**Background**
A consumer brand wants a small battery-powered table mount that turns a phone by itself, so that the phone keeps facing a person who moves about. Buyers film themselves, cook or exercise on video calls, and own all makes of phone. The brand has it made under contract and sells it as a gift in the lower to middle price range, so tooling and assembly effort matter.

**Goals**
- Follow a face with no app, pairing or radio link.
- Turn without limit either way, at 80 degrees/s.
- Find a face 400 mm above the table from 0.5 m away, and one 1 m away in a dim room.
- Carry 500 g.
- Hold phones 60 to 80 mm wide, in cases up to 12 mm thick, upright or sideways. A phone goes in or out within seconds.
- Tip the phone at least 60 degrees back and 15 degrees forward, in both positions, and stay where it is put.
- Run 6 hours on a charge. Recharge within 3 hours from USB-C at 5 V, 1 A.
- Leave no hooks standing out when packed.

**Constraints**
- 50,000 a year.
- With the empty holder closed: within 85 x 85 mm in plan and 150 mm high. No more than 250 g.
- A 1/4-20 tripod socket (ISO 1222) underneath. The phone holder comes off, and other accessories with a 1/4-20 socket fit in its place.
- The charging opening admits USB-C plug bodies of 12.35 x 6.5 mm.
- Splash-proof to IPX4 when not charging.
- Survives rough hands: 60 N pulling the grip open, and 1 N m forcing the phone's tilt, or its turn between upright and sideways, against its end.

The designer's answer:

**What the head has to do**

With no app and no radio, the phone's own camera is out of reach, so the mount needs its own camera and processor. Someone walking at 1.4 m/s, 1.5 m away, crosses at 1.4/1.5 = 0.93 rad/s, or 53 degrees/s. The 80 in the brief covers that.

The rated 500 g weighs 4.9 N. In the layout I end up with, the middle of an untilted phone held sideways lies 22 mm ahead of the turning axis, so the head sees a leaning moment of 4.9 x 0.022 = 0.11 N m. Upright, an 80 mm wide phone also sits 13 mm to one side, which makes it 0.13 N m. A 160 mm phone held sideways has an inertia of 0.5 x (0.16²/12 + 0.022²) = 0.0013 kg m². The software takes 0.6 s to reach 1.4 rad/s, which needs 0.003 N m. The drive is small; keeping the head upright is harder.

**Endless turning without a wire across the joint**

A motor and battery in the base, with the camera above, would need slip rings or an end stop. I put every electrical piece in the turning half instead. The body is a 69 mm ball on an 84 mm foot. Its lower bowl stands still and its dome turns, with a chassis inside that carries motor, cell and boards.

The motor is a geared stepper, 24BYJ48 type, with its shaft pointing down on the axis. Two flats on the shaft are pressed into a fixed acetal hub, 0.09 mm tight, so the can walks round its own shaft. There is no external gear and no added lash. At 80 degrees/s it makes 4,096 x 80/360 = 910 half steps a second. It needs no encoder, since the camera closes the loop, and gear friction holds it at rest.

One 6802 bearing, 15 x 24 x 5 mm, carries the head. A second would resist leaning better, but 5 mm more height would drive the cell into the stud's boss, which is only about 4 mm above it. So an acetal thrust ring under the bearing runs 0.15 mm clear of a greased land in the bowl. At 16.8 mm radius it touches after 0.5 degrees of lean. That closes the 0.6 mm seam by 34.5 x sin 0.5° = 0.3 mm, so the seam stays open. If the land took the whole moment, its drag would be 0.1 x 0.11 = 0.011 N m. With acceleration that makes 0.014 N m, against the motor's rated 0.029.

An 18650 cell is 65 mm long and the chassis is about 60 mm across inside, so I use an 803040 pouch on edge: 1 Ah, 3.7 Wh. The power board lies 1.3 mm above the motor, with the USB-C socket and button at the rear. The camera board stands in front of the cell. Three short plugged harnesses with 3, 4 and 6 ways cannot be swapped.

The camera points 15 degrees upward. A 78 degree diagonal lens covers about 52 degrees vertically, so it sees from 11 below the horizon to 41 above. A small lamp above it helps in dim rooms.

**Keeping splashes out of a turning seam**

A rubbing seal would eat the motor's torque. The dome's skirt overlaps a lip on the bowl with 0.5 mm of room, and the chassis rim stands 0.9 mm higher behind that lip. What gets past leaves by six drains. The button is squeezed in the wall, and a tethered silicone plug closes the charging port.

**Holding the phone**

The head ends in a 1/4-20 bolt moulded into the dome. A knurled wheel on it jams a rubber disc up against the holder's bracket, so the holder can face any way and still be locked. The same brass insert serves foot, wheel and bracket.

A screw clamp is strong but slow. I use one fixed jaw and one sprung jaw on two steel rods, 18.8 mm apart, which straddle the roll pivot. Each spring gives 80,000 x 0.5⁴/(8 x 4.4³ x 25) = 0.29 N/mm. With 2.9 mm of preload, the pair grips a 60 mm phone with 5 N and a 75 mm one with 14 N. A step on each rod ends the 36 mm travel at a spring length of 16.7 mm, before the coils close.

The roll range is -10 to 100 degrees. It puts the sprung jaw on top when the phone lies sideways, so the weight rests on the fixed jaw and not on the springs. A disc spring of 151 N gives the roll its friction.

For tilt, a fork grips a tongue at its rim. A plain screw would lose its grip as the plastic creeps, so a disc spring keeps 210 N on it. Friction is about 2 x 0.2 x 210 x 0.005 = 0.4 N m. A 160 mm phone gripped 30 mm above its lower end and tipped 20 degrees forward puts its weight 32 x cos 20° + (6 + 50) x sin 20° = 49 mm ahead of the hinge, which asks for 0.24 N m. The tongue meets the fork's floor at 20 degrees forward and 60 back.

Both jaws fold inward 67 degrees on headed pins. A 60 N pull at the lip, 10.5 mm from the pin, levers on a heel 3.25 mm out, so the pin takes about 200 N. It spans a 2.1 mm gap each side of its eye: 100 x 2.1/0.40 mm³ = 520 MPa at least. Soft wire would bend, so the pins are 23MnB4, hardened and tempered.

**Making 50,000 a year**

Injection moulding suits nearly every rigid plastic piece, with about 1 degree of draft and slides only where the shape needs them. The ball and foot are ABS. The holder is PC-ABS, because 1 N m at the tilt stop puts about 45 MPa in the bracket's neck, too near the yield of plain ABS. The soft plug, button and jaw pads are pressed in rubber or silicone. Flat pads are die cut, inserts turned, rods and pins cold headed. Nineteen identical 2.2 mm screws, and one larger one at the roll pivot, hold it together.

The head is built up on the chassis: bearing, thrust ring, hub, circlip, motor, cell, boards, plugs. The dome goes on with four screws from below. The head then drops into the bowl, one screw holds the hub and three hold the foot. In the clamp, the springs lie in open troughs until its back closes them. For service the same screws come out in reverse, and the cell unplugs.

**Against the brief**

- No app or radio: met. How well it follows a face depends on its software, to be tested.
- Turning: unlimited on battery, met. A charging cable turns with the head and would wind up. While one is plugged in, the software keeps the head within half a turn either way, so that it can't drag the mount over. 80 degrees/s is the drive's rating; under load, to be tested.
- Face 400 mm up: at 0.5 m from the camera the view reaches 52 + 500 x tan 41° = 487 mm, which takes in eyes and mouth but perhaps not the whole forehead. To be tested. Dim room: an estimated 28 lm in a 55 degree beam gives roughly 35 lux at 1 m, to be tested. The lamp points level, so a face close by sits above its beam.
- 500 g: untilted, torque and tilt grip are enough on paper, and the load stays inside the foot pads' 40 mm radius. Laid flat back and gripped 30 mm above its lower end, a 160 mm phone would hang 66 mm behind the turning axis. That would overturn the mount on a table and could stall the motor on a tripod. So the tilt stops at 60 degrees back, with the load 43 mm behind the axis and 13 to the side, so about 45 mm out, and its common centre with the mount at 500 x 45/704 = 32 mm. Pads under a 70 mm foot would end 1 mm past that; under the 84 mm foot they end about 8 mm past it. The instructions ask for a grip at least 30 mm up: at 14 mm the centre would lie 500 x 58/704 = 41 mm out, beyond the pads. Tilted so far, the mount stands by itself, but a press of 6.9 x 8/72 = 0.8 N on the phone's top end, 72 mm beyond the pads, tips it, so the instructions also ask for a steadying hand. That stays open: the buyer has yet to say whether a hand will do, and if not, the foot must grow beyond the 85 mm allowed. The land's drag then takes up to 0.1 x 4.9 x 0.045 = 0.022 of the motor's 0.029 N m. Load and head have an inertia of about 0.0022 kg m² there, so a start in 0.2 s would take 0.015 more, which is too much. In 0.6 s it takes 0.005, which leaves only 0.002 on a guessed friction of 0.1. So it isn't shown to fit: the land's friction has to be measured, and if it is higher, the motor must be stronger. Friction at the jaws and the roll pivot, to be tested.
- Phone width: 54 to 90 mm between the pads and 85 mm at the lips, met. Thickness: a 12 mm case meets rubber at the lip but is not hooked behind it. Friction alone holds it, and no sum yet shows that this is enough: the hold on a 500 g phone tipped forward has to be worked out, and if it slips, the jaws must be made deeper, so that their lips hook the case.
- In and out in seconds: one pull of at most 2 x 0.29 x (36 + 2.9) = 23 N opens the jaw, with no screw to turn. The time itself has still to be measured.
- Tilt: 60 degrees back, met with the foot and the grip height above. Forward, the holder reaches 20 in both positions, met. The hinge stands 44 mm above the bracket's underside for this: at 35 mm the bar would meet the bracket at 11 degrees with the phone sideways, and a shorter bar would cost spring travel. An upright phone reaches 15 only if gripped within about 40 mm of its lower end, so the instructions ask for 30 to 40 mm. Even untilted, a long one must be gripped within about 59 mm of that end to clear the dome. Turning the holder between upright and sideways takes a forward tilt of 16 degrees or less, and the phone must come out for it. Turned sideways in a grip at 30 mm, a 160 mm phone would hang 80 - 30 = 50 mm to one side and 22 ahead, so 55 mm out. The common centre would lie at 500 x 55/704 = 39 mm, only 1 mm inside the pads' edge. The land's drag of 0.1 x 4.9 x 0.055 = 0.027 N m, with 0.006 for the start, would also exceed the motor's 0.029. So the instructions ask for a sideways phone to be gripped at its middle.
- Running time: 3.7 Wh/0.62 W = 6.0 h with the lamp off, with no margin, to be tested. If the mean draw proves higher, or to allow for ageing, the cell must grow. With the lamp on throughout, about 4.2 h: missed. Six hours would take at least 6/4.2 = 1.43 Ah, and so a larger ball: does the buyer need them with the lamp on?
- Charging: 1 Ah at 0.58 A plus the taper is about two hours; to be tested.
- Packing: folded jaws follow the round of the 27 mm bar to within about 1.5 mm, met.
- Size: 84 mm wide, 84 mm deep and 145 mm high, met.
- Mass: my tally is about 204 g, met.
- Threads: 1/4-20 below and on top, met. The stud stands 5.3 mm above the wheel's pad.
- Charging opening: 13 x 7 mm, met.
- IPX4: to be tested.
- Rough hands: 60 N puts 30 N on each rod's knurl, or 0.6 MPa of shear. It also acts 17 mm in front of the rods, which bends each with 30 x 17 = 510 N mm, or 510/2.16 = 240 MPa. These and the 1 N m stops are to be tested; the bracket's neck has little in hand, and if it yields, its 4 mm thickness must increase.
- Price: not costed.

To the buyer: the model that follows has the 1 Ah cell. If you need six hours with the lamp on, the larger cell and the ball round it have to be worked out before tooling.

design.py (build123d, millimetres) builds the pieces and their assembly, and ends with product, the parts list, where each made piece names the folder of its shop programs. Its other words: bodies: what moves as one, the first standing still; joins: how the copies of a body hold; joints: a tree, each at 0 in the pose drawn; after: joints that move first; holds_by: the pair that keeps a setting, or hand, or load; stops: copies that meet at the end of a range; springs: their two ends; cables: drawn only; order: each copy with the way it comes from, and how far; show: about six seconds of the product at work; in_place: wound, tied or threaded where it sits; carries: the load of its use; yearly: how many are made in a year; spec: the ratings, loads, sizes and flows of such a product; turn: leaves its place by turning; drives: what moves each axis; tools: tool points with their payload; tolerances: datums, sizes and fits that matter, by piece. Part 1 of 2:

FILE: design.py
"""Auto face-tracking phone mount: a ball on a ring foot, whose dome pans a folding phone clamp."""
import functools
import math

from build123d import *


DRAFT, LEAST_DRAFT = 1, 0.6  # degrees
ROOT_R = 0.6  # inside corners of the mouldings
LOW = (Align.CENTER, Align.CENTER, Align.MIN)

# Screws and the tripod thread
SCREW_D, SCREW_L = 2.2, 6.5  # one thread-forming screw throughout, except at the swivel's pivot
PILOT, CLEAR, HEAD_ROOM, BOSS = 1.75, 2.6, 4.8, 5
UNC_D, UNC_PITCH, UNC_AF = 6.35, 1.27, 11.1  # 1/4-20 UNC, the tripod thread of ISO 1222
INSERT_D, INSERT_L, INSERT_FLANGE, INSERT_FLANGE_T = 8, 6, 9, 0.8
INSERT_WAIST, INSERT_WAIST_AT, INSERT_WAIST_W, INSERT_LEAD = 7.5, 2.2, 1, 0.3
INSERT_HOLE, INSERT_RECESS = 7.92, 9.2

# Foot, heights from the table
FOOT_R, FOOT_Z, FOOT_RIM_Z = 42, 0.5, 2.8
FOOT_SLOPE = ((40.9, 4.2), (23.6, 10.3))
COLLAR_R, COLLAR_LAND, COLLAR_Z = 19.5, 0.8, 13.3
DECK_Z, DECK_T = 12, 1.8
SLOT_R, SLOT_ARC, SLOT_CORNER = (20.7, 28), 84, 2.2
SOCKET_R, SOCKET_Z = 6.6, 1.5
PAD_R, PAD_T, PAD_ARC = (36.7, 40.3), 3, 100  # a phone tilted right back brings the common centre 32 out
INDEX_W, INDEX_DEPTH = 0.6, 0.3
FOOT_SCREW_R = 12.8

# Ball, heights from its centre
BALL_Z, BALL_R, SEAM = 42.5, 34.5, 0.6
WALL = 2
BOWL_Z = DECK_Z - BALL_Z
BOWL_FLOOR = BOWL_Z + 1.8
LIP_R, LIP_H, LIP_GAP = (31.9, 33), 1.7, 0.5  # labyrinth under the dome's skirt
GROOVES, GROOVE_W, GROOVE_DEPTH = 6, 2.1, 0.5
DRAIN_R = (17.5, 19.6)
LAND_R, LAND_GAP, BOWL_BOSS_Z = (15.2, 16.8), 0.15, -25.3  # the head leans 0.5 degrees on to the land, half of what shuts the seam
SPIGOT_R, SPIGOT_H = (3.1, 4.5), 1.5
CROWN_R, BAND_Z, CREASE_Z, DOME_TOP = 34.2, 3.1, 4, 32.5
PANEL_RISE, PANEL_Z = 0.5, 20.3
FRONT_PANEL_W, SIDE_PANEL_W = 15, 17.4
REAR_PANEL_W, REAR_PANEL_TOP = 32, 22
HOOD_R, HOOD_Y, HOOD_CONE, HOOD_BORDER, HOOD_EDGE = 6.9, 31, 7, 0.5, 0.4
LAMP_D, LAMP_LENS_D = 12.2, 7.6
LAMP_BORE, LENS_FLANGE = 11.2, 8.6
LENS_H, LENS_CROWN_R = 1.2, 13
LENS_FLANGE_T, CONE_TIP, CONE_ROOT, CONE_GAP = 1.1, 3.2, 6.8, 1.2  # the cone gathers the LED's light into a beam of 55 degrees
CAMERA_Z, CAMERA_Y, CAMERA_D, CAMERA_EYE = 9.8, 32.2, 6.6, 3.9
BEZEL_T, EYE_TAPER, PANE_T, PANE_LEDGE = 1, 12, 0.75, 0.25
PIPE_Z, PIPE_D, PIPE_Y = 4, 2.2, 34.5
PIPE_SHANK, PIPE_HEAD, PIPE_L = 1.7, 1.2, 3.2  # ends ahead of the camera, so that the dome lifts off
CHARGE_PIPE = (-4.2, 32.8, 10.3)  # the charge lamp's light pipe
PORT_X, PORT_Z, PORT_W, PORT_H, PORT_CORNER = 5, 11.4, 13, 7, 1.2
PORT_BEAD, PORT_LIP, PORT_LIP_T = 0.4, 1.2, 0.8  # the bead is squeezed in the port
TAB_W, TAB_L, TAB_LIFT = 6, 2.4, 0.8  # a nail goes under it
TETHER_Z, TETHER_HOLE, TETHER_D, TETHER_ROOT, STRAP_W = 18, 2.2, 1.9, 2.6, 4.4
BARB_D, BARB_L, BARB_Y, PLUG_TRAVEL = 3.6, 3, 18.9, 6
BUTTON_X, BUTTON_Z, BUTTON_D, BUTTON_FLANGE, BUTTON_STEM = -10, 11.9, 7.4, 9.8, 3  # the stem passes 0.6 over the board's edge
BUTTON_PROUD, BUTTON_SKIN, BUTTON_GAP = 1.3, 0.7, 0.6
STUD_L, STUD_HEAD, STUD_Z = 15.9, 4, 28.2  # hexagon bolt 1/4-20 x 5/8, its head moulded in
WELL_R, WELL_Z, STUD_BOSS_R, STUD_BOSS_Z, CROWN_UNDER = 8, 31.1, 9, 22.4, 29.2

# Pan drive and chassis, heights from the ball's centre
BEARING_D, BEARING_OD, BEARING_W, BEARING_Z = 15, 24, 5, -21  # 6802
CLIP_GROOVE, CLIP_SLOT, CLIP_T = 14.3, 1.1, 1  # DIN 471 15 x 1
HUB_D, HUB_AF, HUB_KEY_H, HUB_H = 17.6, 14, 3.9, 15.3
HUB_SHOULDER = BEARING_Z - BOWL_FLOOR
RING_ID, RING_OD, RING_Z, RING_T, RING_SCREW_R, RING_BORE = 21.8, 39, -24.75, 3.25, 15.9, 1.95
RING_SPIGOT = 0.54  # 0.04 proud of the bearing's face, so that the screws clamp the outer ring
LAND_Z = RING_Z - LAND_GAP
HOUSING_Z, HOUSING_R = RING_Z + RING_T, 13.8
TRAY_R, TRAY_RIM_R, TRAY_WALL, TRAY_FLOOR, TRAY_TOP = 31.6, 31.3, 1.5, -11.5, 2.6  # its rim stands over the bowl's lip, so that splashes stay out of it
TOWER_R, TOWER_ANGLES, TOWER_W, TOWER_Z, TOWER_T = 27.5, (45, 122, -122, -45), 7.8, 4, 1.8
CAN_D, CAN_H, CAN_OFFSET, EAR_PITCH, EAR_W, EAR_T, EAR_HOLE = 24, 19, 7, 31, 7, 0.8, 3  # 24BYJ48
SHAFT_D, SHAFT_L, SHAFT_AF, SHAFT_FLATS = 5, 10, 3, 6
SHAFT_PRESS, SHAFT_RELIEF = 0.09, 2.2  # the hub grips the flats at their four edges, with no play
COVER_W, COVER_OUT = 13, 15.5
CELL_L, CELL_W, CELL_T, CELL_END, CELL_Y = 42, 30, 8, 4, -14.8  # 803040 pouch
TAPE_L, TAPE_W, TAPE_T = 26, 12, 1

# Boards and what stands on them
BOARD_T, BOARD_HOLE = 1, 2.4
CAMERA_BOARD_Y, CAMERA_BOARD_W, CAMERA_BOARD_FOOT, CAMERA_BOARD_SHOULDER = 20.4, 29, -10, 15.5
CAMERA_BOARD_HALF = [(CAMERA_BOARD_W / 2, CAMERA_BOARD_FOOT), (CAMERA_BOARD_W / 2, CAMERA_BOARD_SHOULDER), (11.5, CAMERA_BOARD_SHOULDER), (11.5, 19), (5, 22.6)]
MODULE_W, MODULE_H, MODULE_BASE = 8.5, 5.2, 2.2  # OV2640 module with a 78 degree lens
NOSE_Y, NOSE_Z, CAMERA_TILT = 30.4, 9.4, 15  # close behind its pane, it sees from 11 degrees below the horizon to 41 above
CRADLE_X, CRADLE_Y, CRADLE_TOP = (2.7, 5.4), (24, 28), 9.6
TAIL_W, TAIL_T, TAIL_RISE, TAIL_END_W, TAIL_END_L, TAIL_END_T = 6, 0.15, 2.6, 12.5, 4.5, 0.3  # 24 ways at 0.5
FLEX_SOCKET_Z, FLEX_W, FLEX_H, FLEX_BACK, FLEX_MOUTH, FLEX_DEPTH = 7.3, 17.3, 2, 0.6, 3.8, 3
POWER_BOARD_Z = 8.8
POWER_BOARD_HALF = [(15.5, -1), (15.5, 23.5), (13, 26.5)]
POWER_POSTS, GUSSET_Z = [(-12, 17), (12, 17)], -3
USB_Y, SWITCH_Y, SWITCH_REACH = 24.2, 24.4, 2.05
HARNESS_X, MOTOR_SOCKET_X, CAMERA_SOCKETS_Z = -8, 8, 9.5
HEADER_Y, HEADER_FRONT, CELL_SOCKET_AT = 2.8, 1.05, (-11.7, 10.4)
HARNESS_NETS = ["VSYS", "GND", "HOLD", "KEY", "GND", "VSYS"]
SOCKET_H, SOCKET_BACK, SOCKET_MOUTH, PLUG_OUT, WIRE_PITCH, WIRE_D = 2.9, 1.7, 2.6, 1.8, 1, 0.7  # JST SH

# Lock wheel
WHEEL_Z, WHEEL_D, WHEEL_H, WHEEL_TEETH, TOOTH_DEPTH = 75.3, 31, 5.5, 100, 0.3
WHEEL_PAD_D, WHEEL_PAD_T = 29.4, 0.5
WHEEL_HUB_Z, WHEEL_RIB_Z = WHEEL_H - INSERT_L + INSERT_FLANGE_T, 0.7

# Bracket, heights from its underside
BRACKET_Z = WHEEL_Z + WHEEL_H + WHEEL_PAD_T
BASE_HALF, BASE_FRONT, BASE_BOSS_R, BASE_H = 14, -0.5, 5.5, 6
UPRIGHT_HALF, UPRIGHT_FRONT, UPRIGHT_BACK, BEND_R = 10.8, 8.3, 12.3, 6
SHOULDER_Z, NECK_HALF, BAR_HEIGHT = 30, 7.8, 50
RIB_PITCH, RIB_W, RIB_H, RIM_W, CROSS_RIBS, BUTTONS_Z = 3.55, 1, 1.4, 1.7, (14.4, 23, 31.7), 9.7
BASE_CORES = [((0.8, 6.2), (2.9, 5.6), (2.9, 10.5), (0.8, 10.5)), ((4.3, 4.7), (6.4, 1.1), (6.4, 10.5), (4.3, 10.5)),
              ((7.8, 1.1), (12.3, 1.1), (12.3, 2.2), (9.3, 7.8), (7.8, 7.8))]
HINGE_Y, HINGE_Z, KNUCKLE_R, FORK_HALF, TONGUE_T = 10.3, 44, 6, 6.4, 5.6
FORK_PLAY, FORK_FLAT, FORK_FLOOR, NECK_TOP, GRIP_R = 0.05, 2.7, 6.2, 36, 3.8
THUMB_D, THUMB_PITCH, THUMB_L, TILT_HOLE, NUT_AF, NUT_T, NUT_SUNK = 4, 0.7, 16, 4.2, 7, 3.2, 1.4  # M4
TILT_DISC, TILT_DISC_SET = (8, 4.2, 0.4, 0.6), 0.45  # DIN 2093 A: outside, bore, thickness, free height; 210 N as set
WASHER_SEAT = FORK_HALF - 0.1

# Clamp, about the middle of its bar: x along it, y to the back
BAR_Y, BAR_Z, BAR_R = -11.5, BRACKET_Z + BAR_HEIGHT, 13.5
BAR_LEFT, BAR_RIGHT, CAP_IN, CAP_OUT = -35.6, 26.6, 35.2, 38.5
FACE_Y, SEAT_Y, PANEL_Y, COVE_Y, CAP_Y = -4.8, -4, -6.5, -3.6, -11.6
PANEL_HALF, COVE_X, RECESS_X, RECESS_HALF = 14.3, (16.4, 18.2), 19.7, 11.3
CHANNEL_HALF, CAP_FLOOR, CAP_EDGE, COVE_R = 6.65, -0.4, 0.4, 1.2
BACK_T, BACK_SEAT, BACK_LEFT = 2.2, 1.9, -30.2  # the back ends short, to pass over the bracket's boss
ROD_Z, TROUGH_R, TROUGH_END, GUIDE_R = 9.4, 2.55, 23.4, 1.5
ROD_D, ROD_TAIL, ROD_HEAD, ROD_HEAD_T, ROD_X = 2.8, 3.5, 4.7, 0.9, -30.2
ROD_SEAT, ROD_SEAT_L, ROD_GRIP = 2.78, 8, 7.6  # the tip stays off the seat's floor, so that slider and heads land together
ROD_KNURL, ROD_KNURL_L, ROD_TIP = 2.88, 6, 1  # over the crests of a diamond knurl
TRAVEL = 36  # opens from 54 to 90 between the pads
SPRING_OD, SPRING_WIRE, SPRING_COILS, SPRING_FREE = 4.9, 0.5, 25, 55.6
SPRING_X = ROD_X + ROD_HEAD_T
SPRING_L = TROUGH_END - SPRING_X
ROD_L, ROD_STEP = BAR_RIGHT + ROD_GRIP - ROD_X, TROUGH_END - TRAVEL - ROD_X
BACK_SCREWS = [(x, z) for x in (-11, 11) for z in (-3.4, 3.4)]
PEGS, PEG_D = (-27.2, 23.6), 2.4
SWIVEL_R, SWIVEL_DISC, SWIVEL_BOSS, PIVOT_D = 6.1, 3, 8.3, 6
ROLL_DISC, DISC_GAP = (12.5, 6.2, 0.35, 0.8), 0.5  # DIN 2093 C
WASHER_D, WASHER_T = 9, 0.8
PIVOT_SCREW_D, PIVOT_SCREW_L = 2.9, 9.5
SWIVEL_L, SWIVEL_DROP = HINGE_Y - BAR_Y - BACK_T, BAR_HEIGHT - HINGE_Z
PIN_X, PIN_Y, PIN_HEAD = 30.4, -6.3, 2.3
LUG_HALF, WINDOW_X, WINDOW_Z, NOTCH_HALF = 4, (-32.6, -28.8), (4.2, 6), 6.1
PIN_D, PIN_L, PIN_HEAD_T, PIN_SEAT, KNURL_D, KNURL_L = 1.6, 17.2, 0.5, 8.7, 1.7, 2.6
JAW_HOLE, LUG_HOLE, LUG_R = 1.66, 1.72, 2  # only the knurl's crests bite, in one cheek; the lug is a free bearing

# Jaw, about its pin: x outward, y to the back
JAW_LIP, JAW_RIDGE, JAW_CORNER = (-5.1, -11.3), (-1.8, -12.1), (3.4, -10)
JAW_LIP_ROOT = (JAW_LIP[0] + 0.02, JAW_LIP[1] + 0.9)
JAW_ROOT_R, JAW_THROAT, JAW_AXIS = 2.2, -8.1, -8.8
JAW_SLOT_X, JAW_SLOT_W, JAW_SLOT_L = 1, 2.3, 12
JAW_PAD_L, JAW_PAD_T, JAW_PAD_Y, JAW_PAD_LIP = 21, 1, -3.3, 0.7
BRAKE_W, BRAKE_X, BRAKE_SQUEEZE = 6.8, 0.9, 0.25  # the pad's tongue rides on the lug

# Forward, the bar tilts 20 degrees, level or upright, and it is rolled over at 16 or less. Further back than 60, a heavy phone would topple the mount.
TILT_RANGE, ROLL_RANGE, FOLD = [-60, 20], [-10, 100], 67
FORK_RIDGE = HINGE_Y + (KNUCKLE_R - FORK_FLOOR * math.cos(math.radians(TILT_RANGE[1]))) / math.sin(math.radians(TILT_RANGE[1]))


def outline(*steps):
    """A closed flat outline of corners (u, v) and arcs (through, end)."""
    edges, at = [], steps[0]
    for step in (*steps[1:], steps[0]):
        if isinstance(step[0], tuple):
            edges.append(Edge.make_three_point_arc(at, *step))
            at = step[1]
        elif step != at:
            edges.append(Edge.make_line(at, step))
            at = step
    return Face(Wire(edges))


def rounded(face, radius, *corners):
    """An outline with these of its corners rounded."""
    return face.fillet_2d(radius, [face.vertices().sort_by_distance(corner)[0] for corner in corners])


def both_sides(half):
    """The corners of a symmetric outline, from those of its right half."""
    return [*half, *((-u, v) for u, v in reversed(half))]


def polar(radius, degrees):
    return radius * math.cos(math.radians(degrees)), radius * math.sin(math.radians(degrees))


def slope(length, degrees=DRAFT):
    return length * math.tan(math.radians(degrees))


def at_height(radius, z):
    """The point of a ball's section at height z."""
    return math.sqrt(radius**2 - z**2), z


def at_width(radius, r, side=-1):
    """The point of a ball's section at r from the axis, below or above its centre."""
    return r, side * math.sqrt(radius**2 - r**2)


def sector(inner, outer, degrees, corner=0):
    """Part of a ring, centred on +x."""
    a = degrees / 2
    face = outline(polar(inner, -a), polar(outer, -a), ((outer, 0), polar(outer, a)), polar(inner, a), ((inner, 0), polar(inner, -a)))
    return face.fillet_2d(corner, face.vertices()) if corner else face


def post(diameter, end, root, draft=DRAFT, mode=Mode.ADD):
    """A boss or a cored hole along z, of that diameter at its end and wider by the draft at its root."""
    small, large, height = diameter / 2, diameter / 2 + slope(abs(end - root), draft), abs(end - root)
    with Locations((0, 0, min(end, root))):
        if draft:
            Cone(*((large, small) if root < end else (small, large)), height, align=LOW, mode=mode)
        else:
            Cylinder(small, height, align=LOW, mode=mode)


def hole(diameter, end, mouth, draft=0):
    post(diameter, end, mouth, draft, Mode.SUBTRACT)


def pilot(end, mouth, diameter=PILOT):
    """The cored hole of a thread-forming screw, of that diameter where the thread grips."""
    hole(diameter - 2 * slope(abs(end - mouth) - 2.5, LEAST_DRAFT), end, mouth, LEAST_DRAFT)


def drafted(face, plane, *depths, draft=DRAFT):
    """A prism that is widest on a parting plane and narrows over each of these signed depths."""
    parts = [Solid.extrude_taper(plane * (face if face.normal_at().Z * d > 0 else -face), plane.z_dir * d, draft) for d in depths]
    return parts[0].fuse(*parts[1:]) if parts[1:] else parts[0]


def sector_core(inner, outer, degrees, mouth, floor):
    """The room of a drafted pocket that is part of a ring."""
    lean = slope(abs(floor - mouth))
    ends = [Pos(0, 0, mouth) * sector(inner, outer, degrees), Pos(0, 0, floor) * sector(inner + lean, outer - lean, degrees - 2 * math.degrees(lean / inner))]
    return Solid.make_loft([face.outer_wire() for face in ends], ruled=True)


FRONT = -90  # where the camera looks, as an angle about z
TOWERS = [Rot(0, 0, FRONT + angle) * Pos(TOWER_R, 0) for angle in TOWER_ANGLES]
FOOT_SCREWS = [polar(FOOT_SCREW_R, FRONT + 120 * k) for k in range(3)]
RING_SCREWS = [polar(RING_SCREW_R, FRONT + 60 + 120 * k) for k in range(3)]
MOTOR_SCREWS = [(side * EAR_PITCH / 2, CAN_OFFSET) for side in (-1, 1)]
FORWARD = Plane.XZ  # u = x, v = z, looking out to the front
BACKWARD = Plane((0, 0, 0), x_dir=(-1, 0, 0), z_dir=(0, 1, 0)).location
MODULE = FORWARD.location * Pos(0, NOSE_Z, NOSE_Y) * Rot(-CAMERA_TILT, 0, 0) * Pos(0, 0, -MODULE_H)
TAIL_END = (0, -CAMERA_BOARD_Y - BOARD_T - FLEX_H / 2, FLEX_SOCKET_Z + FLEX_MOUTH - FLEX_DEPTH)
BUTTON_CENTRE, PLUG_CENTRE = (BUTTON_X, -BUTTON_Z, 0), (PORT_X, -PORT_Z, 0)  # the ball's centre, seen from the soft pieces in the rear panel
PIPES = [FORWARD.location * Pos(0, PIPE_Z, PIPE_Y), Pos(*CHARGE_PIPE) * BACKWARD]


# ---------------------------------------------------------------- base


def foot_top(sunk=0):
    """The foot's skin from the floor to the collar, or the line that lies so far under it."""
    (r0, z0), (r1, z1) = FOOT_SLOPE
    return [(FOOT_R - sunk, FOOT_Z), (FOOT_R - 0.05 - sunk, FOOT_RIM_Z - sunk / 2), ((FOOT_R - 0.35 - sunk, 3.6 - sunk / 2), (r0 - sunk / 2, z0 - sunk)),
            (r1 - sunk / 2, z1 - sunk), ((21.3 - sunk, 11.5 - sunk / 2), (COLLAR_R - 1.4 * sunk, COLLAR_Z))]


@functools.cache
def make_foot():
    under, seat = DECK_Z - DECK_T, SOCKET_Z + INSERT_L - INSERT_FLANGE_T
    with BuildPart() as foot:
        with BuildSketch(Plane.XZ):
            roots = [(SOCKET_R + 0.15, under), (19, under), (PAD_R[0] - 2, 4.1)]
            section = outline(*foot_top(), (COLLAR_R - COLLAR_LAND, COLLAR_Z), (16.6, DECK_Z),
                              (INSERT_RECESS / 2 + 0.4, DECK_Z), (INSERT_RECESS / 2 + 0.1, DECK_Z - 0.3), (INSERT_RECESS / 2, seat), (INSERT_HOLE / 2, seat),
                              (INSERT_HOLE / 2, SOCKET_Z), (SOCKET_R - 0.6, SOCKET_Z), (SOCKET_R, SOCKET_Z + 0.6), *roots, (PAD_R[0] - 1.6, FOOT_Z),
                              (PAD_R[0] - 0.2, FOOT_Z), (PAD_R[0] - 0.1, PAD_T), (PAD_R[1] + 0.1, PAD_T), (PAD_R[1] + 0.2, FOOT_Z))
            add(rounded(section, ROOT_R, *roots))
        revolve(axis=Axis.Z)
        slot = drafted(sector(SLOT_R[0] - 0.2, SLOT_R[1] + 0.3, SLOT_ARC + 1, SLOT_CORNER), Plane.XY, COLLAR_Z, draft=1.5)
        with PolarLocations(0, 3, FRONT + 60):
            add(slot, mode=Mode.SUBTRACT)
        with Locations(*FOOT_SCREWS):
            hole(CLEAR, DECK_Z, under)
        with BuildPart(mode=Mode.SUBTRACT):  # index line and arrow at the front
            with BuildSketch():
                Polygon(*both_sides([(INDEX_W / 2, -FOOT_R - 1), (INDEX_W / 2, -21.5), (1.2, -18)]), align=None)
            extrude(amount=COLLAR_Z + 1, taper=-LEAST_DRAFT)
            with BuildSketch(Plane.XZ):
                add(outline((0, FOOT_Z), *foot_top(INDEX_DEPTH), (0, COLLAR_Z)))
            revolve(axis=Axis.Z, mode=Mode.SUBTRACT)
    return foot.part


def make_foot_pad():
    with BuildPart() as pad:
        with BuildSketch():
            add(sector(*PAD_R, PAD_ARC, 1))
        extrude(amount=PAD_T)
    return pad.part


def make_insert():
    """Flange up. The knurl and the waist key it in the plastic."""
    r, top = INSERT_D / 2, INSERT_L - INSERT_FLANGE_T
    with BuildPart() as insert:
        with BuildSketch(Plane.XZ):
            Polygon((UNC_D / 2, 0), (r - INSERT_LEAD, 0), (r, INSERT_LEAD), (r, INSERT_WAIST_AT), (INSERT_WAIST / 2, INSERT_WAIST_AT),
                    (INSERT_WAIST / 2, INSERT_WAIST_AT + INSERT_WAIST_W), (r, INSERT_WAIST_AT + INSERT_WAIST_W), (r, top),
                    (INSERT_FLANGE / 2, top), (INSERT_FLANGE / 2, INSERT_L), (UNC_D / 2, INSERT_L), align=None)
        revolve(axis=Axis.Z)
    return insert.part


def hub_key(play=0):
    with BuildSketch() as key:
        Circle(HUB_D / 2 + play)
        Rectangle(HUB_AF + 2 * play, 2 * HUB_D, mode=Mode.INTERSECT)
    return key.face()


@functools.cache
def make_bowl():
    inner = BALL_R - WALL
    with BuildPart() as bowl:
        with BuildSketch(Plane.XZ):
            add(outline((CLEAR / 2, BOWL_Z), (SPIGOT_R[0], BOWL_Z), (SPIGOT_R[0] + 0.05, BOWL_Z - SPIGOT_H), (SPIGOT_R[1] - 0.3, BOWL_Z - SPIGOT_H),
                        (SPIGOT_R[1], BOWL_Z - SPIGOT_H + 0.3), (SPIGOT_R[1], BOWL_Z), at_height(BALL_R, BOWL_Z), (polar(BALL_R, -30), (BALL_R, 0)),
                        (LIP_R[1], 0), (LIP_R[1] - 0.03, LIP_H), (LIP_R[0], LIP_H), at_width(inner, LIP_R[0] - 0.15),
                        (polar(inner, -35), at_width(inner, LAND_R[1] + 0.1)), (LAND_R[1], LAND_Z), (LAND_R[0], LAND_Z), (LAND_R[0] - 0.1, BOWL_FLOOR), (CLEAR / 2, BOWL_FLOOR)))
        revolve(axis=Axis.Z)
        post(HUB_D + 3.2, BOWL_BOSS_Z, BOWL_FLOOR)  # socket for the hub's flats
        with Locations(*FOOT_SCREWS):
            post(BOSS + 0.6, BOWL_BOSS_Z, BOWL_FLOOR)
            pilot(BOWL_BOSS_Z, BOWL_Z)
        add(drafted(hub_key(0.11), Plane.XY.offset(BOWL_BOSS_Z), BOWL_FLOOR - BOWL_BOSS_Z), mode=Mode.SUBTRACT)
        add(drafted(hub_key(0.5), Plane.XY.offset(BOWL_BOSS_Z), -0.5, draft=45), mode=Mode.SUBTRACT)
        with BuildPart(mode=Mode.PRIVATE) as groove:  # each groove ends in a drain
            with BuildSketch():
                Polygon((BALL_R - GROOVE_DEPTH, 0.2 - GROOVE_W / 2), (BALL_R + GROOVE_DEPTH, -0.2 - GROOVE_W / 2),
                        (BALL_R + GROOVE_DEPTH, 0.2 + GROOVE_W / 2), (BALL_R - GROOVE_DEPTH, GROOVE_W / 2 - 0.2), align=None)
            revolve(axis=Axis.Y, revolution_arc=58)
            with BuildSketch(Plane.XY.offset(BOWL_Z - 1)):
                with Locations((sum(DRAIN_R) / 2, 0)):
                    Rectangle(DRAIN_R[1] - DRAIN_R[0], GROOVE_W + 0.3)
            extrude(amount=7, taper=DRAFT)
        with PolarLocations(0, GROOVES, FRONT + 180 / GROOVES):
            add(groove.part, mode=Mode.SUBTRACT)
    return bowl.part


@functools.cache
def make_hub():
    """The fixed post that carries the bearing and holds the motor's shaft still"""
    r, groove, tip = BEARING_D / 2 + 0.035, HUB_SHOULDER + BEARING_W, TRAY_FLOOR - SHAFT_L - BOWL_FLOOR
    with BuildPart() as hub:
        with BuildSketch(Plane.XZ):
            Polygon((0, HUB_KEY_H), (HUB_D / 2, HUB_KEY_H), (HUB_D / 2 + 0.06, HUB_SHOULDER), (r, HUB_SHOULDER), (r, groove), (CLIP_GROOVE / 2, groove),
                    (CLIP_GROOVE / 2, groove + CLIP_SLOT), (r, groove + CLIP_SLOT), (r, HUB_H - 0.4), (r - 0.4, HUB_H), (0, HUB_H), align=None)
        revolve(axis=Axis.Z)
        add(drafted(hub_key(), Plane.XY.offset(HUB_KEY_H), -HUB_KEY_H, draft=LEAST_DRAFT))
        chamfer(hub.faces().sort_by(Axis.Z)[0].edges(), 0.3)
        pilot(5.5, 0)
        with BuildSketch(Plane.XY.offset(tip - 0.5)):  # the motor shaft's two flats
            Circle(SHAFT_D / 2 + 0.08)
            Rectangle(2 * SHAFT_D, SHAFT_AF - SHAFT_PRESS, mode=Mode.INTERSECT)
            Rectangle(SHAFT_RELIEF, SHAFT_AF + 0.3)
        extrude(amount=SHAFT_FLATS + 0.5, mode=Mode.SUBTRACT)
        hole(SHAFT_D + 0.25, tip + SHAFT_FLATS - 0.4, HUB_H, DRAFT)
        hole(SHAFT_AF + 0.3, tip + SHAFT_FLATS - 1.3, tip + SHAFT_FLATS - 0.4, 45)  # lead-in
        hole(SHAFT_D + 0.25, HUB_H - 0.4, HUB_H, 45)
        lower, upper = sector_core(2.5, 6, 62, 0, 5.8), sector_core(4.1, 6, 70, HUB_H, HUB_SHOULDER)
        with PolarLocations(0, 4, 45):  # cored from both ends to an even wall
            add([lower, upper], mode=Mode.SUBTRACT)
    return hub.part


def make_thrust_ring():
    """Clamps the bearing in the chassis. A push on the phone lands it on the bowl's greased land"""
    with BuildPart() as ring:
        with BuildSketch(Plane.XZ):
            Polygon((RING_ID / 2 + 0.08, 0), (RING_OD / 2 - 0.4, 0), (RING_OD / 2 - 0.06, 0.4), (RING_OD / 2, RING_T), (BEARING_OD / 2 - 0.1, RING_T),
                    (BEARING_OD / 2 - 0.15, RING_T + RING_SPIGOT), (RING_ID / 2, RING_T + RING_SPIGOT), align=None)
        revolve(axis=Axis.Z)
        with Locations(*RING_SCREWS):
            hole(HEAD_ROOM, RING_BORE, 0, DRAFT)
            hole(CLEAR, RING_T, 0)
    return ring.part


# ---------------------------------------------------------------- head


def tray(inset=0):
    """The chassis's dish as a solid that runs on upward, or the room inside it."""
    ball, rim, floor = TRAY_R - inset, TRAY_RIM_R - inset, TRAY_FLOOR - TRAY_WALL + inset
    with BuildPart() as dish:
        with BuildSketch(Plane.XZ):
            add(outline((0, floor), at_height(ball, floor), (polar(ball, -15), at_width(ball, rim - 0.1)), (rim, TRAY_TOP),
                        (rim + (0.25 if inset else -0.25), 15), (0, 15)))
        revolve(axis=Axis.Z)
    return dish.part


def alcove(width):
    """Plan of a screw tower, open towards the rim."""
    return outline((0, width / 2), ((-width / 2, 0), (0, -width / 2)), (6, -width / 2), (6, width / 2))


def screw_well():
    """The room under a tower, by which the driver reaches its screw."""
    under = TRAY_FLOOR - TRAY_WALL
    return drafted(alcove(HEAD_ROOM + 0.7), Plane.XY.offset(under), TOWER_Z - TOWER_T - under, draft=LEAST_DRAFT)


def cradle():
    """Two posts that aim the camera upward. The indicator shines out between them."""
    height = CRADLE_TOP - TRAY_FLOOR + 1
    with BuildPart() as posts:
        with BuildSketch(Plane.XY.offset(CRADLE_TOP)):
            with Locations(*((side * sum(CRADLE_X) / 2, -sum(CRADLE_Y) / 2) for side in (-1, 1))):
                Rectangle(CRADLE_X[1] - CRADLE_X[0], CRADLE_Y[1] - CRADLE_Y[0])
        extrude(amount=-height, taper=-LEAST_DRAFT)
        with BuildSketch(Plane(MODULE * Pos(0, -MODULE_W / 2) * Rot(-90, 0, 0))):  # the module's bed, wider at the top
            Rectangle(MODULE_W + 0.1, 2 * MODULE_H, align=(Align.CENTER, Align.MAX))
        with BuildSketch(Plane(MODULE * Pos(0, MODULE_W / 2) * Rot(-90, 0, 0))):
            Rectangle(MODULE_W + 0.4, 2 * MODULE_H, align=(Align.CENTER, Align.MAX))
        loft(ruled=True, mode=Mode.SUBTRACT)
    return posts.part


@functools.cache
def make_chassis():
    """Turns with the dome and carries motor, cell and boards"""
    under, shoulder = TRAY_FLOOR - TRAY_WALL, BEARING_Z + BEARING_W
    floor, cell_wall = Plane.XY.offset(under + 0.5), CELL_Y - TAPE_T
    with BuildPart() as chassis:
        add(tray())
        split(bisect_by=Plane.XY.offset(TRAY_TOP), keep=Keep.BOTTOM)
        add(tray(TRAY_WALL), mode=Mode.SUBTRACT)
        with BuildPart():
            tower = drafted(alcove(TOWER_W + 0.3), floor, TOWER_Z + 0.8 - floor.origin.Z, draft=LEAST_DRAFT)
            with Locations(*TOWERS):
                add(tower)
            with BuildSketch(floor):  # guides for the camera board, and the wall that the cell is taped to
                with Locations(*((side * (CAMERA_BOARD_W / 2 + 0.45), -CAMERA_BOARD_Y - BOARD_T / 2) for side in (-1, 1))):
                    Rectangle(3.2, 4.2)
                with Locations((0, cell_wall - 0.7)):
                    Rectangle(36, 1.5)
            extrude(amount=TOWER_Z - floor.origin.Z, taper=LEAST_DRAFT)
            with BuildSketch(floor):  # stops round the cell
                with Locations(*((side * (CELL_L / 2 + 1.2), CELL_Y + CELL_T / 2 + 0.5) for side in (-1, 1))):
                    Rectangle(1.4, 5)
                with Locations(*((side * 15, CELL_Y + CELL_T + 1.6) for side in (-1, 1))):
                    Rectangle(6, 1.4)
            extrude(amount=7, taper=DRAFT)
            with BuildSketch(floor):  # rest under the charging socket
                with Locations((PORT_X, 24)):
                    Rectangle(1.6, 8, align=(Align.CENTER, Align.MIN))
            extrude(amount=POWER_BOARD_Z - floor.origin.Z, taper=LEAST_DRAFT)
            with BuildSketch(Plane.YZ):
                Polygon((26.3, POWER_BOARD_Z), (30, TRAY_TOP), (33, TRAY_TOP), (33, POWER_BOARD_Z), align=None)
            extrude(amount=12, mode=Mode.SUBTRACT)
            with Locations(*POWER_POSTS):
                post(BOSS, POWER_BOARD_Z, floor.origin.Z)
            with BuildSketch(floor):  # gussets that take the push of the charging plug
                with Locations(*POWER_POSTS):
                    Rectangle(1.3, 14, align=(Align.CENTER, Align.MIN))
            extrude(amount=GUSSET_Z - floor.origin.Z, taper=LEAST_DRAFT)
            add(cradle())
            add(tray(), mode=Mode.INTERSECT)
        post(2 * HOUSING_R, HOUSING_Z, under)  # bearing housing
        with Locations(*RING_SCREWS):
            post(BOSS + 0.2, HOUSING_Z, under)
            pilot(HOUSING_Z + 7, HOUSING_Z)
        with Locations(*MOTOR_SCREWS):
            post(BOSS + 2, TRAY_FLOOR - SCREW_L, under)
            pilot(TRAY_FLOOR - SCREW_L, TRAY_FLOOR)
        with BuildSketch(Plane.XZ):  # seat of the 6802's outer ring
            seat = BEARING_OD / 2 - 0.04
            Polygon((0, HOUSING_Z), (seat + 0.45, HOUSING_Z), (seat + 0.07, HOUSING_Z + 0.5), (seat, shoulder - 2.8), (seat, shoulder), (11.1, shoulder), (11.15, shoulder + 1.2),
                    (11.7, shoulder + 1.8), (11.8, TRAY_FLOOR), (0, TRAY_FLOOR), align=None)
        revolve(axis=Axis.Z, mode=Mode.SUBTRACT)
        with Locations(*TOWERS):
            add(screw_well(), mode=Mode.SUBTRACT)
            hole(CLEAR, TOWER_Z, TOWER_Z - TOWER_T)
            hole(BOSS + 0.15, TOWER_Z, TOWER_Z + 0.8, 10)  # locates the dome's boss
        with Locations(*POWER_POSTS):
            pilot(POWER_BOARD_Z - 6.2, POWER_BOARD_Z)
            hole(2.4, POWER_BOARD_Z - 7.4, under, DRAFT)
        with BuildSketch(Plane.XY.offset(TOWER_Z)):
            with Locations((0, -CAMERA_BOARD_Y - BOARD_T / 2)):
                Rectangle(CAMERA_BOARD_W + 0.5, BOARD_T + 0.45)
        extrude(amount=CAMERA_BOARD_FOOT - TOWER_Z, taper=LEAST_DRAFT, mode=Mode.SUBTRACT)
    return chassis.part


def dome_skin(raised=False):
    """The dome as a solid: its plain skin, or the skin of its raised panels."""
    radius = CROWN_R + PANEL_RISE * raised
    band = (BALL_R - 0.05, BAND_Z)
    with BuildPart() as skin:
        with BuildSketch(Plane.XZ):
            add(outline((0, SEAM), (BALL_R, SEAM), band, at_height(radius, CREASE_Z + 0.7 * raised), (polar(radius, 40), at_height(radius, DOME_TOP)), (0, DOME_TOP)))
        revolve(axis=Axis.Z)
    return skin.part


def panel(width, top, corner):
    """Outline of a raised panel, a little narrower at the top."""
    face = outline((-width / 2 - 0.2, BAND_Z), (width / 2 + 0.2, BAND_Z), (width / 2 - 0.2, top), (0.2 - width / 2, top))
    return face.fillet_2d(corner, face.vertices().group_by(Axis.Y)[-1])


@functools.cache
def dome_room():
    """The room inside the dome, less what stands in it"""
    inner, skirt, rebate = CROWN_R - WALL, LIP_R[1] + LIP_GAP, LIP_H + SEAM
    with BuildPart() as room:
        with BuildSketch(Plane.XZ):
            root = (STUD_BOSS_R + 0.15, CROWN_UNDER)
            section = outline((0, SEAM), (skirt + 0.03, SEAM), (skirt, rebate), at_height(inner, rebate), (polar(inner, 40), at_height(inner, CROWN_UNDER)),
                              root, (STUD_BOSS_R, STUD_BOSS_Z + 1), (STUD_BOSS_R - 1, STUD_BOSS_Z), (0, STUD_BOSS_Z))
            add(rounded(section, 2 * ROOT_R, root))
        revolve(axis=Axis.Z)
        with Locations(*TOWERS):
            post(BOSS, TOWER_Z, 22, LEAST_DRAFT, Mode.SUBTRACT)
            add(drafted(Face.make_rect(6, 1.6), Plane((4.5, 0, 17)), TOWER_Z + 1.3 - 17, draft=LEAST_DRAFT), mode=Mode.SUBTRACT)
        with BuildSketch(Plane.XY.offset(25)):  # ribs that keep the camera board down
            with Locations(*((side * (CAMERA_BOARD_W / 2 - 1.4), -CAMERA_BOARD_Y - 2.5) for side in (-1, 1))):
                Rectangle(1.4, 7)
        extrude(amount=CAMERA_BOARD_SHOULDER + 0.25 - 25, taper=LEAST_DRAFT, mode=Mode.SUBTRACT)
    return room.part


@functools.cache
def make_dome():
    with BuildPart() as dome:
        add(dome_skin())
        with BuildPart():
            extrude(FORWARD * panel(FRONT_PANEL_W, PANEL_Z + 4, 4), BALL_R + 1, dir=(0, -1, 0))
            extrude(FORWARD * panel(REAR_PANEL_W, REAR_PANEL_TOP, 7), BALL_R + 1, dir=(0, 1, 0))
            extrude(Plane.YZ * panel(SIDE_PANEL_W, PANEL_Z + SIDE_PANEL_W / 2 - 0.3, SIDE_PANEL_W / 2 - 0.3), BALL_R + 1, both=True)
            with Locations(FORWARD.location * Pos(0, PANEL_Z)):  # the front panel runs on round the hood as a border
                post(2 * (HOOD_R + HOOD_BORDER), HOOD_Y, 12, HOOD_CONE)
            add(dome_skin(raised=True), mode=Mode.INTERSECT)
        with BuildPart() as hood:  # hood over the lamp
            with Locations(FORWARD.location * Pos(0, PANEL_Z)):
                post(2 * HOOD_R, HOOD_Y, 16, HOOD_CONE)
            fillet(hood.faces().sort_by(Axis.Y)[0].edges(), HOOD_EDGE)
        add(dome_room(), mode=Mode.SUBTRACT)
        with Locations(*TOWERS):
            pilot(TOWER_Z + 12.5, TOWER_Z)
        hole(2 * WELL_R, WELL_Z, DOME_TOP, 20)  # the flange of the wheel's insert sinks into it
        with Locations((0, 0, STUD_Z)):
            add(make_stud(), mode=Mode.SUBTRACT)
        with Locations(FORWARD.location * Pos(0, PANEL_Z)):
            hole(LAMP_D + 0.1, HOOD_Y - BEZEL_T, HOOD_Y, DRAFT)
            hole(LAMP_D + 0.6, HOOD_Y, BALL_R, 40)
            hole(LAMP_BORE - 0.25, 17, HOOD_Y - BEZEL_T, LEAST_DRAFT)
        with Locations(FORWARD.location * Pos(0, CAMERA_Z)):
            hole(CAMERA_D + 0.04 - 2 * slope(4, EYE_TAPER), CAMERA_Y - 4, CAMERA_Y, EYE_TAPER)
            hole(CAMERA_D + 0.4, CAMERA_Y, BALL_R, 20)
        with Locations(*PIPES):
            hole(PIPE_D + 0.05, -PIPE_HEAD, 1.5)
            hole(PIPE_SHANK + 0.05, -PIPE_L - 0.5, 0)
        with BuildSketch(FORWARD.offset(-BALL_R)):  # charging port and button
            with Locations((PORT_X, PORT_Z)):
                add(port(0.1))
            with Locations((BUTTON_X, BUTTON_Z)):
                Circle(BUTTON_D / 2 + 0.05)
        extrude(amount=10.5, taper=LEAST_DRAFT, mode=Mode.SUBTRACT)
        with Locations(Pos(PORT_X, 0, TETHER_Z) * BACKWARD):  # for the port plug's tether
            hole(TETHER_HOLE, BARB_Y + PLUG_TRAVEL - 1, BALL_R)
    return dome.part


def make_lamp_bezel():
    with BuildPart() as ring:
        post(LAMP_D - 0.04, BEZEL_T, 0)
        hole(LAMP_LENS_D, 0, BEZEL_T, 4)
    return ring.part


def make_camera_bezel():
    """Seats by its taper. The pane lies flush in its face, so that the lens comes up close behind."""
    with BuildPart() as ring:
        post(CAMERA_D - 2 * slope(BEZEL_T, EYE_TAPER), 0, BEZEL_T, EYE_TAPER)
        hole(CAMERA_EYE + 0.06, BEZEL_T - PANE_T, BEZEL_T)
        hole(CAMERA_EYE - 2 * PANE_LEDGE + 0.06, 0, BEZEL_T)
    return ring.part


def make_lamp_lens():
    """Its flange lies behind the bezel, and its cone reaches back to the LED."""
    r, flange, tip = LAMP_LENS_D / 2 - 0.05, LENS_FLANGE / 2, CAMERA_BOARD_Y + BOARD_T + CONE_GAP - HOOD_Y + BEZEL_T
    with BuildPart() as lens:
        with BuildSketch(Plane.XZ):
            Polygon((0, tip), (CONE_TIP / 2, tip), (CONE_ROOT / 2, -LENS_FLANGE_T), (flange - 0.02, -LENS_FLANGE_T), (flange, 0), (r, 0), (r - 0.04, LENS_H + 1), (0, LENS_H + 1), align=None)
        revolve(axis=Axis.Z)
        with Locations((0, 0, LENS_H - LENS_CROWN_R)):
            Sphere(LENS_CROWN_R, rotation=(90, 0, 0), mode=Mode.INTERSECT)
    return lens.part


def make_camera_window():
    with BuildPart() as pane:
        Cylinder(CAMERA_EYE / 2, PANE_T, align=LOW)
    return pane.part


def make_light_pipe():
    """Its face lies on z = 0."""
    with BuildPart() as pipe:
        with BuildSketch(Plane.XZ):
            Polygon((0, 0), (PIPE_D / 2 - 0.1, 0), (PIPE_D / 2, -0.15), (PIPE_D / 2, -PIPE_HEAD), (PIPE_SHANK / 2, -PIPE_HEAD), (PIPE_SHANK / 2, 0.5 - PIPE_L),
                    (PIPE_SHANK / 2 - 0.15, -PIPE_L), (0, -PIPE_L), align=None)
        revolve(axis=Axis.Z)
    return pipe.part


def make_button():
    """A soft grommet over the power switch: a thin crown on a stem, a neck that is squeezed in the wall, and a flange inside"""
    outer, inner, stem = CROWN_R + PANEL_RISE + BUTTON_PROUD, CROWN_R - WALL, SWITCH_Y + SWITCH_REACH + BUTTON_GAP
    with BuildPart() as button:
        post(BUTTON_FLANGE, 22, 36, 0)
        with Locations(BUTTON_CENTRE):
            Sphere(inner, mode=Mode.INTERSECT)
        with BuildPart():
            post(BUTTON_D + 1.3, 22, 36, 0)
            with Locations(BUTTON_CENTRE):
                Sphere(outer - BUTTON_PROUD, mode=Mode.SUBTRACT)
            post(BUTTON_D + 0.45, 22, 36, 0)
            with Locations(BUTTON_CENTRE):
                Sphere(outer, mode=Mode.INTERSECT)
        with BuildPart(mode=Mode.SUBTRACT):
            post(BUTTON_D - 2, 22, 36, 0)
            with Locations(BUTTON_CENTRE):
                Sphere(outer - BUTTON_SKIN, mode=Mode.INTERSECT)
                Sphere(inner - BUTTON_SKIN)
            post(BUTTON_STEM, stem, 36, 0, Mode.SUBTRACT)
        with BuildPart():
            post(BUTTON_STEM, stem, 30, 0)
    return button.part


def port(more=0):
    """The outline of the charging port, or one that lies so far outside it."""
    face = Face.make_rect(PORT_W + 2 * more, PORT_H + 2 * more)
    return face.fillet_2d(PORT_CORNER + more, face.vertices())


def layer(face, inner, outer):
    """What an outline on the port plug cuts from the shell between two radii of the ball."""
    with BuildPart() as patch:
        extrude(Pos(0, 0, 22) * face, 16, dir=(0, 0, 1))
        with Locations(PLUG_CENTRE):
            Sphere(outer, mode=Mode.INTERSECT)
            Sphere(inner, mode=Mode.SUBTRACT)
    return patch.part


@functools.cache
def make_port_plug():
    """A soft stopper with a sealing bead and a nail tab. It slides out on its barbed tether and swings aside"""
    skin, inner, up = CROWN_R + PANEL_RISE, CROWN_R - WALL, TETHER_Z - PORT_Z
    with BuildSketch() as cover:
        add(port(PORT_LIP))
        with Locations((0, up / 2)):
            SlotCenterToCenter(up, STRAP_W, rotation=90)
    with BuildSketch() as tab:
        with Locations((0, -PORT_H / 2 - PORT_LIP)):
            RectangleRounded(TAB_W, 2 * TAB_L, 1.5)
    with BuildPart() as plug:
        add(layer(port(-0.05), inner + 0.2, skin + 0.3))
        add(layer(port(PORT_BEAD), inner + 0.8, inner + 1.6))
        add(layer(cover.face(), skin, skin + PORT_LIP_T))
        add(layer(tab.face(), skin + TAB_LIFT - 0.1, skin + TAB_LIFT + 0.9))
        add(layer(Pos(0, up) * Face(Wire.make_circle(TETHER_ROOT / 2)), inner + 0.8, skin + 0.3))  # squeezed in the tether's hole
        with Locations((0, up)):
            post(TETHER_D, BARB_Y, BARB_Y + PLUG_TRAVEL + 3.5, 0)
            post(BARB_D, BARB_Y - 0.6, BARB_Y, 0)
            with Locations((0, 0, BARB_Y - 0.6 - BARB_L)):
                Cone(0.6, BARB_D / 2, BARB_L, align=LOW)
    return plug.part


def make_cell_tape():
    with BuildPart() as tape:
        with BuildSketch():
            RectangleRounded(TAPE_L, TAPE_W, 1)
        extrude(amount=TAPE_T)
    return tape.part


def board(half, holes=()):
    with BuildPart() as plate:
        with BuildSketch() as shape:
            Polygon(*both_sides(half), align=None)
            fillet(shape.vertices(), 0.6)
            for at in holes:
                with Locations(at):
                    Circle(BOARD_HOLE / 2, mode=Mode.SUBTRACT)
        extrude(amount=BOARD_T)
    return plate.part


def make_camera_board():
    return board(CAMERA_BOARD_HALF)


def make_power_board():
    return board(POWER_BOARD_HALF, POWER_POSTS)


# ---------------------------------------------------------------- holder


@functools.cache
def make_lock_wheel():
    rim, web = WHEEL_D / 2 - 1.8, WHEEL_H - 1.8
    with BuildPart() as wheel:
        for z, r in ((0, WHEEL_D / 2 + 0.03), (WHEEL_H, WHEEL_D / 2 - 0.06)):
            with BuildSketch(Plane.XY.offset(z)):
                Polygon(*(polar(r - TOOTH_DEPTH * (k % 2), 180 * k / WHEEL_TEETH) for k in range(2 * WHEEL_TEETH)), align=None)
        loft(ruled=True)
        with BuildSketch(Plane.XZ):  # edge chamfer
            Polygon((WHEEL_D / 2 - 0.6, WHEEL_H), (WHEEL_D / 2 + 0.4, WHEEL_H - 1), (WHEEL_D / 2 + 0.4, WHEEL_H), align=None)
        revolve(axis=Axis.Z, mode=Mode.SUBTRACT)
        with BuildPart(mode=Mode.SUBTRACT) as hollow:  # hollow underneath, with a hub and six ribs
            post(2 * rim, web, 0)
            post(INSERT_D + 3.4, WHEEL_HUB_Z, web, mode=Mode.SUBTRACT)
            fillet(hollow.edges().group_by(Axis.Z)[-1], ROOT_R)
            with PolarLocations(0, 3):
                add(drafted(Face.make_rect(WHEEL_D, 1.1), Plane.XY.offset(web), WHEEL_RIB_Z - web), mode=Mode.SUBTRACT)
        hole(INSERT_HOLE, WHEEL_H, 0)
    return wheel.part


def make_wheel_pad():
    with BuildPart() as pad:
        Cylinder(WHEEL_PAD_D / 2, WHEEL_PAD_T, align=LOW)
        Hole(INSERT_D / 2 + 0.1)
    return pad.part


def bend(y, radius):
    """The inside of the bracket's bend, from the base's top up to the plane y."""
    c = radius * (1 - math.sqrt(0.5))
    return [(y - radius, BASE_H), ((y - c, BASE_H + c), (y, BASE_H + radius))]

def neck_half(z):
    return NECK_HALF - (NECK_HALF - FORK_HALF) * (z - SHOULDER_Z) / (HINGE_Z - KNUCKLE_R - SHOULDER_Z)


@functools.cache
def make_bracket():
    fore, aft, floor, swell = HINGE_Y - KNUCKLE_R, HINGE_Y + KNUCKLE_R, HINGE_Z - FORK_FLOOR, NECK_TOP + 4
    front, side = FORWARD.offset(-HINGE_Y), Plane.YZ
    with BuildPart() as bracket:
        with BuildSketch(side):
            add(outline((BASE_FRONT, 0), (BASE_FRONT, BASE_H - 0.6), ((BASE_FRONT + 0.15, BASE_H - 0.2), (BASE_FRONT + 0.6, BASE_H - 0.03)), *bend(UPRIGHT_FRONT, BEND_R),
                        (UPRIGHT_FRONT, NECK_TOP), (fore, swell), (fore, HINGE_Z), ((HINGE_Y, HINGE_Z + KNUCKLE_R), (aft, HINGE_Z)), (aft, swell),
                        (UPRIGHT_BACK, NECK_TOP), (UPRIGHT_BACK, 0.8), (UPRIGHT_BACK - 0.8, 0)))
        extrude(amount=BASE_HALF, both=True)
        with BuildSketch() as plan:
            Polygon(*both_sides([(BASE_HALF - 0.05, BASE_FRONT), (BASE_HALF, 2.5), (UPRIGHT_HALF, UPRIGHT_FRONT + 0.3), (UPRIGHT_HALF - 0.15, aft + 1)]), align=None)
            fillet(plan.vertices().group_by(Axis.Y)[0], 0.7)
        extrude(amount=HINGE_Z + KNUCKLE_R, mode=Mode.INTERSECT)
        with BuildSketch(mode=Mode.PRIVATE) as elevation:
            Polygon(*both_sides([(BASE_HALF + 1, -1), (BASE_HALF + 1, BASE_H + BEND_R - 2), (UPRIGHT_HALF - 0.1, BASE_H + BEND_R), (UPRIGHT_HALF - 0.2, SHOULDER_Z), (NECK_HALF, SHOULDER_Z),
                                 (FORK_HALF, HINGE_Z - KNUCKLE_R), (FORK_HALF, HINGE_Z + KNUCKLE_R + 1)]), align=None)
            fillet(elevation.vertices().filter_by_position(Axis.Y, SHOULDER_Z - 0.1, SHOULDER_Z + 0.1), 0.9)
        add(drafted(elevation.face(), front, aft, -aft), mode=Mode.INTERSECT)
        with BuildPart(mode=Mode.SUBTRACT):  # pockets between the ribs
            with BuildSketch(FORWARD) as pockets:
                edge, notch = UPRIGHT_HALF - RIM_W, SHOULDER_Z - 2.8
                Polygon(*both_sides([(edge, BASE_H + 0.1), (edge, notch), (2 * RIB_PITCH - RIB_W / 2, notch), (neck_half(NECK_TOP) - RIM_W, NECK_TOP - 0.5)]), align=None)
                with GridLocations(RIB_PITCH, 0, 5, 1):
                    Rectangle(RIB_W, 2 * NECK_TOP, mode=Mode.SUBTRACT)
                with Locations(*((0, z) for z in CROSS_RIBS)):
                    Rectangle(2 * UPRIGHT_HALF, RIB_W, mode=Mode.SUBTRACT)
                with Locations(*((2 * RIB_PITCH * k, BUTTONS_Z) for k in (-1, 0, 1))):  # pads for the ejector pins
                    Circle(1.5, mode=Mode.SUBTRACT)
            extrude(amount=-UPRIGHT_BACK)
            with BuildSketch(side):
                add(outline((0, BASE_H), *bend(UPRIGHT_FRONT + RIB_H, BEND_R - 1), (UPRIGHT_FRONT + RIB_H, NECK_TOP), (0, NECK_TOP)))
            extrude(amount=BASE_HALF, both=True, mode=Mode.INTERSECT)
        with BuildPart() as boss:
            with BuildSketch():
                add(outline((-7.2, BASE_FRONT + 1), (-7.2, BASE_FRONT), ((-6, BASE_FRONT - 0.3), polar(BASE_BOSS_R, 200)), ((0, -BASE_BOSS_R), polar(BASE_BOSS_R, -20)),
                            ((6, BASE_FRONT - 0.3), (7.2, BASE_FRONT)), (7.2, BASE_FRONT + 1)))
            extrude(amount=BASE_H - 0.6)
            with BuildSketch(Plane.XZ):
                add(outline((0, BASE_H - 0.6), (BASE_BOSS_R, BASE_H - 0.6), ((BASE_BOSS_R - 0.12, BASE_H - 0.17), (BASE_BOSS_R - 0.5, BASE_H + 0.05)), (0, BASE_H + 0.05)))
            revolve(axis=Axis.Z)
        hole(INSERT_HOLE, BASE_H, 0)  # for the 1/4-20 insert
        hole(INSERT_RECESS - 0.1, INSERT_L - INSERT_FLANGE_T, BASE_H + 1)
        with BuildPart(mode=Mode.SUBTRACT):  # the base is cored from below, up into the bend
            for cell in BASE_CORES:
                add(drafted(outline(*cell), Plane.XY, BASE_H + 3))
            mirror(about=Plane.YZ)
            with BuildSketch(side):
                Polygon((0, 0), (0, BASE_H - 1.6), (5.8, BASE_H - 1.6), (8.8, BASE_H - 0.2), (11, BASE_H + 2.4), (11, 0), align=None)
            extrude(amount=BASE_HALF, both=True, mode=Mode.INTERSECT)
        with BuildPart(mode=Mode.SUBTRACT):  # the fork: flat where it grips, flared at its mouths; its floor stops the tongue both ways
            with BuildSketch(side):
                Polygon((aft + 1, floor - slope(KNUCKLE_R)), (FORK_RIDGE, floor), (fore - 1, floor - slope(FORK_RIDGE - fore + 1, TILT_RANGE[1])),
                        (fore - 1, HINGE_Z + 6), (aft + 1, HINGE_Z + 6), align=None)
            extrude(amount=FORK_HALF, both=True)
            with BuildSketch():
                grip = TONGUE_T / 2 + FORK_PLAY
                Polygon(*both_sides([(grip + 0.35, fore - 1), (grip, FORK_RIDGE - FORK_FLAT), (grip, FORK_RIDGE + FORK_FLAT), (grip + 0.35, aft + 1)]), align=None)
            extrude(amount=HINGE_Z + 6, mode=Mode.INTERSECT)
        with Locations(side.location * Pos(HINGE_Y, HINGE_Z)):
            hole(TILT_HOLE, -FORK_HALF, FORK_HALF)
            hole(WASHER_D + 0.5, WASHER_SEAT, FORK_HALF + 1)
        with BuildSketch(side.offset(-FORK_HALF)):  # traps the nut
            with Locations((HINGE_Y, HINGE_Z)):
                RegularPolygon(NUT_AF / 2 + 0.08, 6, major_radius=False)
        extrude(amount=NUT_SUNK, mode=Mode.SUBTRACT)
    return bracket.part


@functools.cache
def make_swivel():
    """Joins the tilt and the roll. Its disc seats on y = 0"""
    k, arm, spigot, boss = KNUCKLE_R, SWIVEL_R - 1.1, BACK_T + DISC_GAP, SWIVEL_BOSS
    y, z = SWIVEL_L, -SWIVEL_DROP

    def at_back(u, v):
        """The point of the tongue that lies at (u, v) from the hinge, in the fork, when tilted right back."""
        c, s = polar(1, -TILT_RANGE[0])
        return y + u * c - v * s, z + u * s + v * c

    with BuildPart() as swivel:
        with BuildSketch(Plane.YZ):  # cranked tongue; its flat sole and its heel are the stops
            add(outline((1, -arm), (boss + 1, -arm), (y - k, z - k), (y, z - k), (at_back(*polar(k, TILT_RANGE[0] / 2 - 90)), at_back(0, -k)),
                        at_back(1, -FORK_FLOOR), at_back(4.5, -FORK_FLOOR - slope(3.5)), (y + FORK_FLOOR, z + k), (boss + 4, arm), (1, arm)))
        extrude(amount=TONGUE_T / 2, both=True)
        with Locations(FORWARD):
            post(PIVOT_D, -boss, spigot, 0)
        with BuildSketch(FORWARD):  # the disc's two corners meet the channel's walls at each end of the roll
            mid, corner = sum(ROLL_RANGE) / 2, (CHANNEL_HALF - 0.05) / math.sin(math.radians(ROLL_RANGE[1] - ROLL_RANGE[0]) / 2)
            flank = math.degrees(math.acos(SWIVEL_R / corner))
            add(outline(*(step for a in (mid, mid + 180)
                          for step in (polar(corner, a), polar(SWIVEL_R, a + flank), (polar(SWIVEL_R, a + 90), polar(SWIVEL_R, a + 180 - flank))))))
        extrude(amount=-SWIVEL_DISC)
        with BuildSketch():  # side webs
            Polygon(*both_sides([(SWIVEL_R - 0.3, SWIVEL_DISC - 0.5), (SWIVEL_R - 0.3, SWIVEL_DISC + 0.5), (TONGUE_T / 2, boss + 0.6)]), align=None)
        extrude(amount=0.8, both=True)
        for way in (-1, 1):
            with BuildSketch(Plane.YZ.offset(way * TONGUE_T / 2)):
                Polygon((boss + 1, arm - 1.6), (boss + 1, 2 - arm), (y - k - 0.3, z - 3.2), (y - k - 0.3, z + 1.5), (y - 3, z + k - 0.4), (y + 1, z + k + 0.4), (boss + 3.7, arm - 1.6), align=None)
            extrude(amount=-way * (TONGUE_T / 2 - 0.9), taper=DRAFT, mode=Mode.SUBTRACT)
            with Locations(Plane.YZ.location * Pos(y, z)):  # relieved in the middle, so that the fork grips at the rim
                hole(2 * GRIP_R, way * (TONGUE_T / 2 - 0.3), way * TONGUE_T / 2)
        with Locations(FORWARD):
            pilot(1.2 - boss, spigot, 0.8 * PIVOT_SCREW_D)
        with Locations(Plane.YZ.location * Pos(y, z)):
            hole(TILT_HOLE, -TONGUE_T, TONGUE_T)
    return swivel.part


def bar(left, right):
    """A length of the round bar that the clamp is cut from, its ends drafted both ways from y = 0."""
    lean = slope(BAR_R + 1, 0.7)
    with BuildPart() as stock:
        with Locations(Plane.YZ):
            post(2 * BAR_R, left - 1, right + 1, 0)
        with BuildSketch():
            Polygon((left, 0), (left + lean, -BAR_R - 1), (right - lean, -BAR_R - 1), (right, 0), (right - lean, BAR_R + 1), (left + lean, BAR_R + 1), align=None)
        extrude(amount=BAR_R + 1, both=True, mode=Mode.INTERSECT)
    return stock.part


def channel(floor):
    """Section of the channel down the clamp's back, with the round on its lips."""
    half = [(floor, CHANNEL_HALF - 0.05), (9.6, CHANNEL_HALF + 0.1)]
    top = polar(BAR_R + 0.02, 38.5)
    return outline(*half, ((10.5, 7.3), top), (BAR_R + 1, top[1]), (BAR_R + 1, -top[1]), (top[0], -top[1]), ((10.5, -7.3), (9.6, -CHANNEL_HALF - 0.1)), (floor, 0.05 - CHANNEL_HALF))
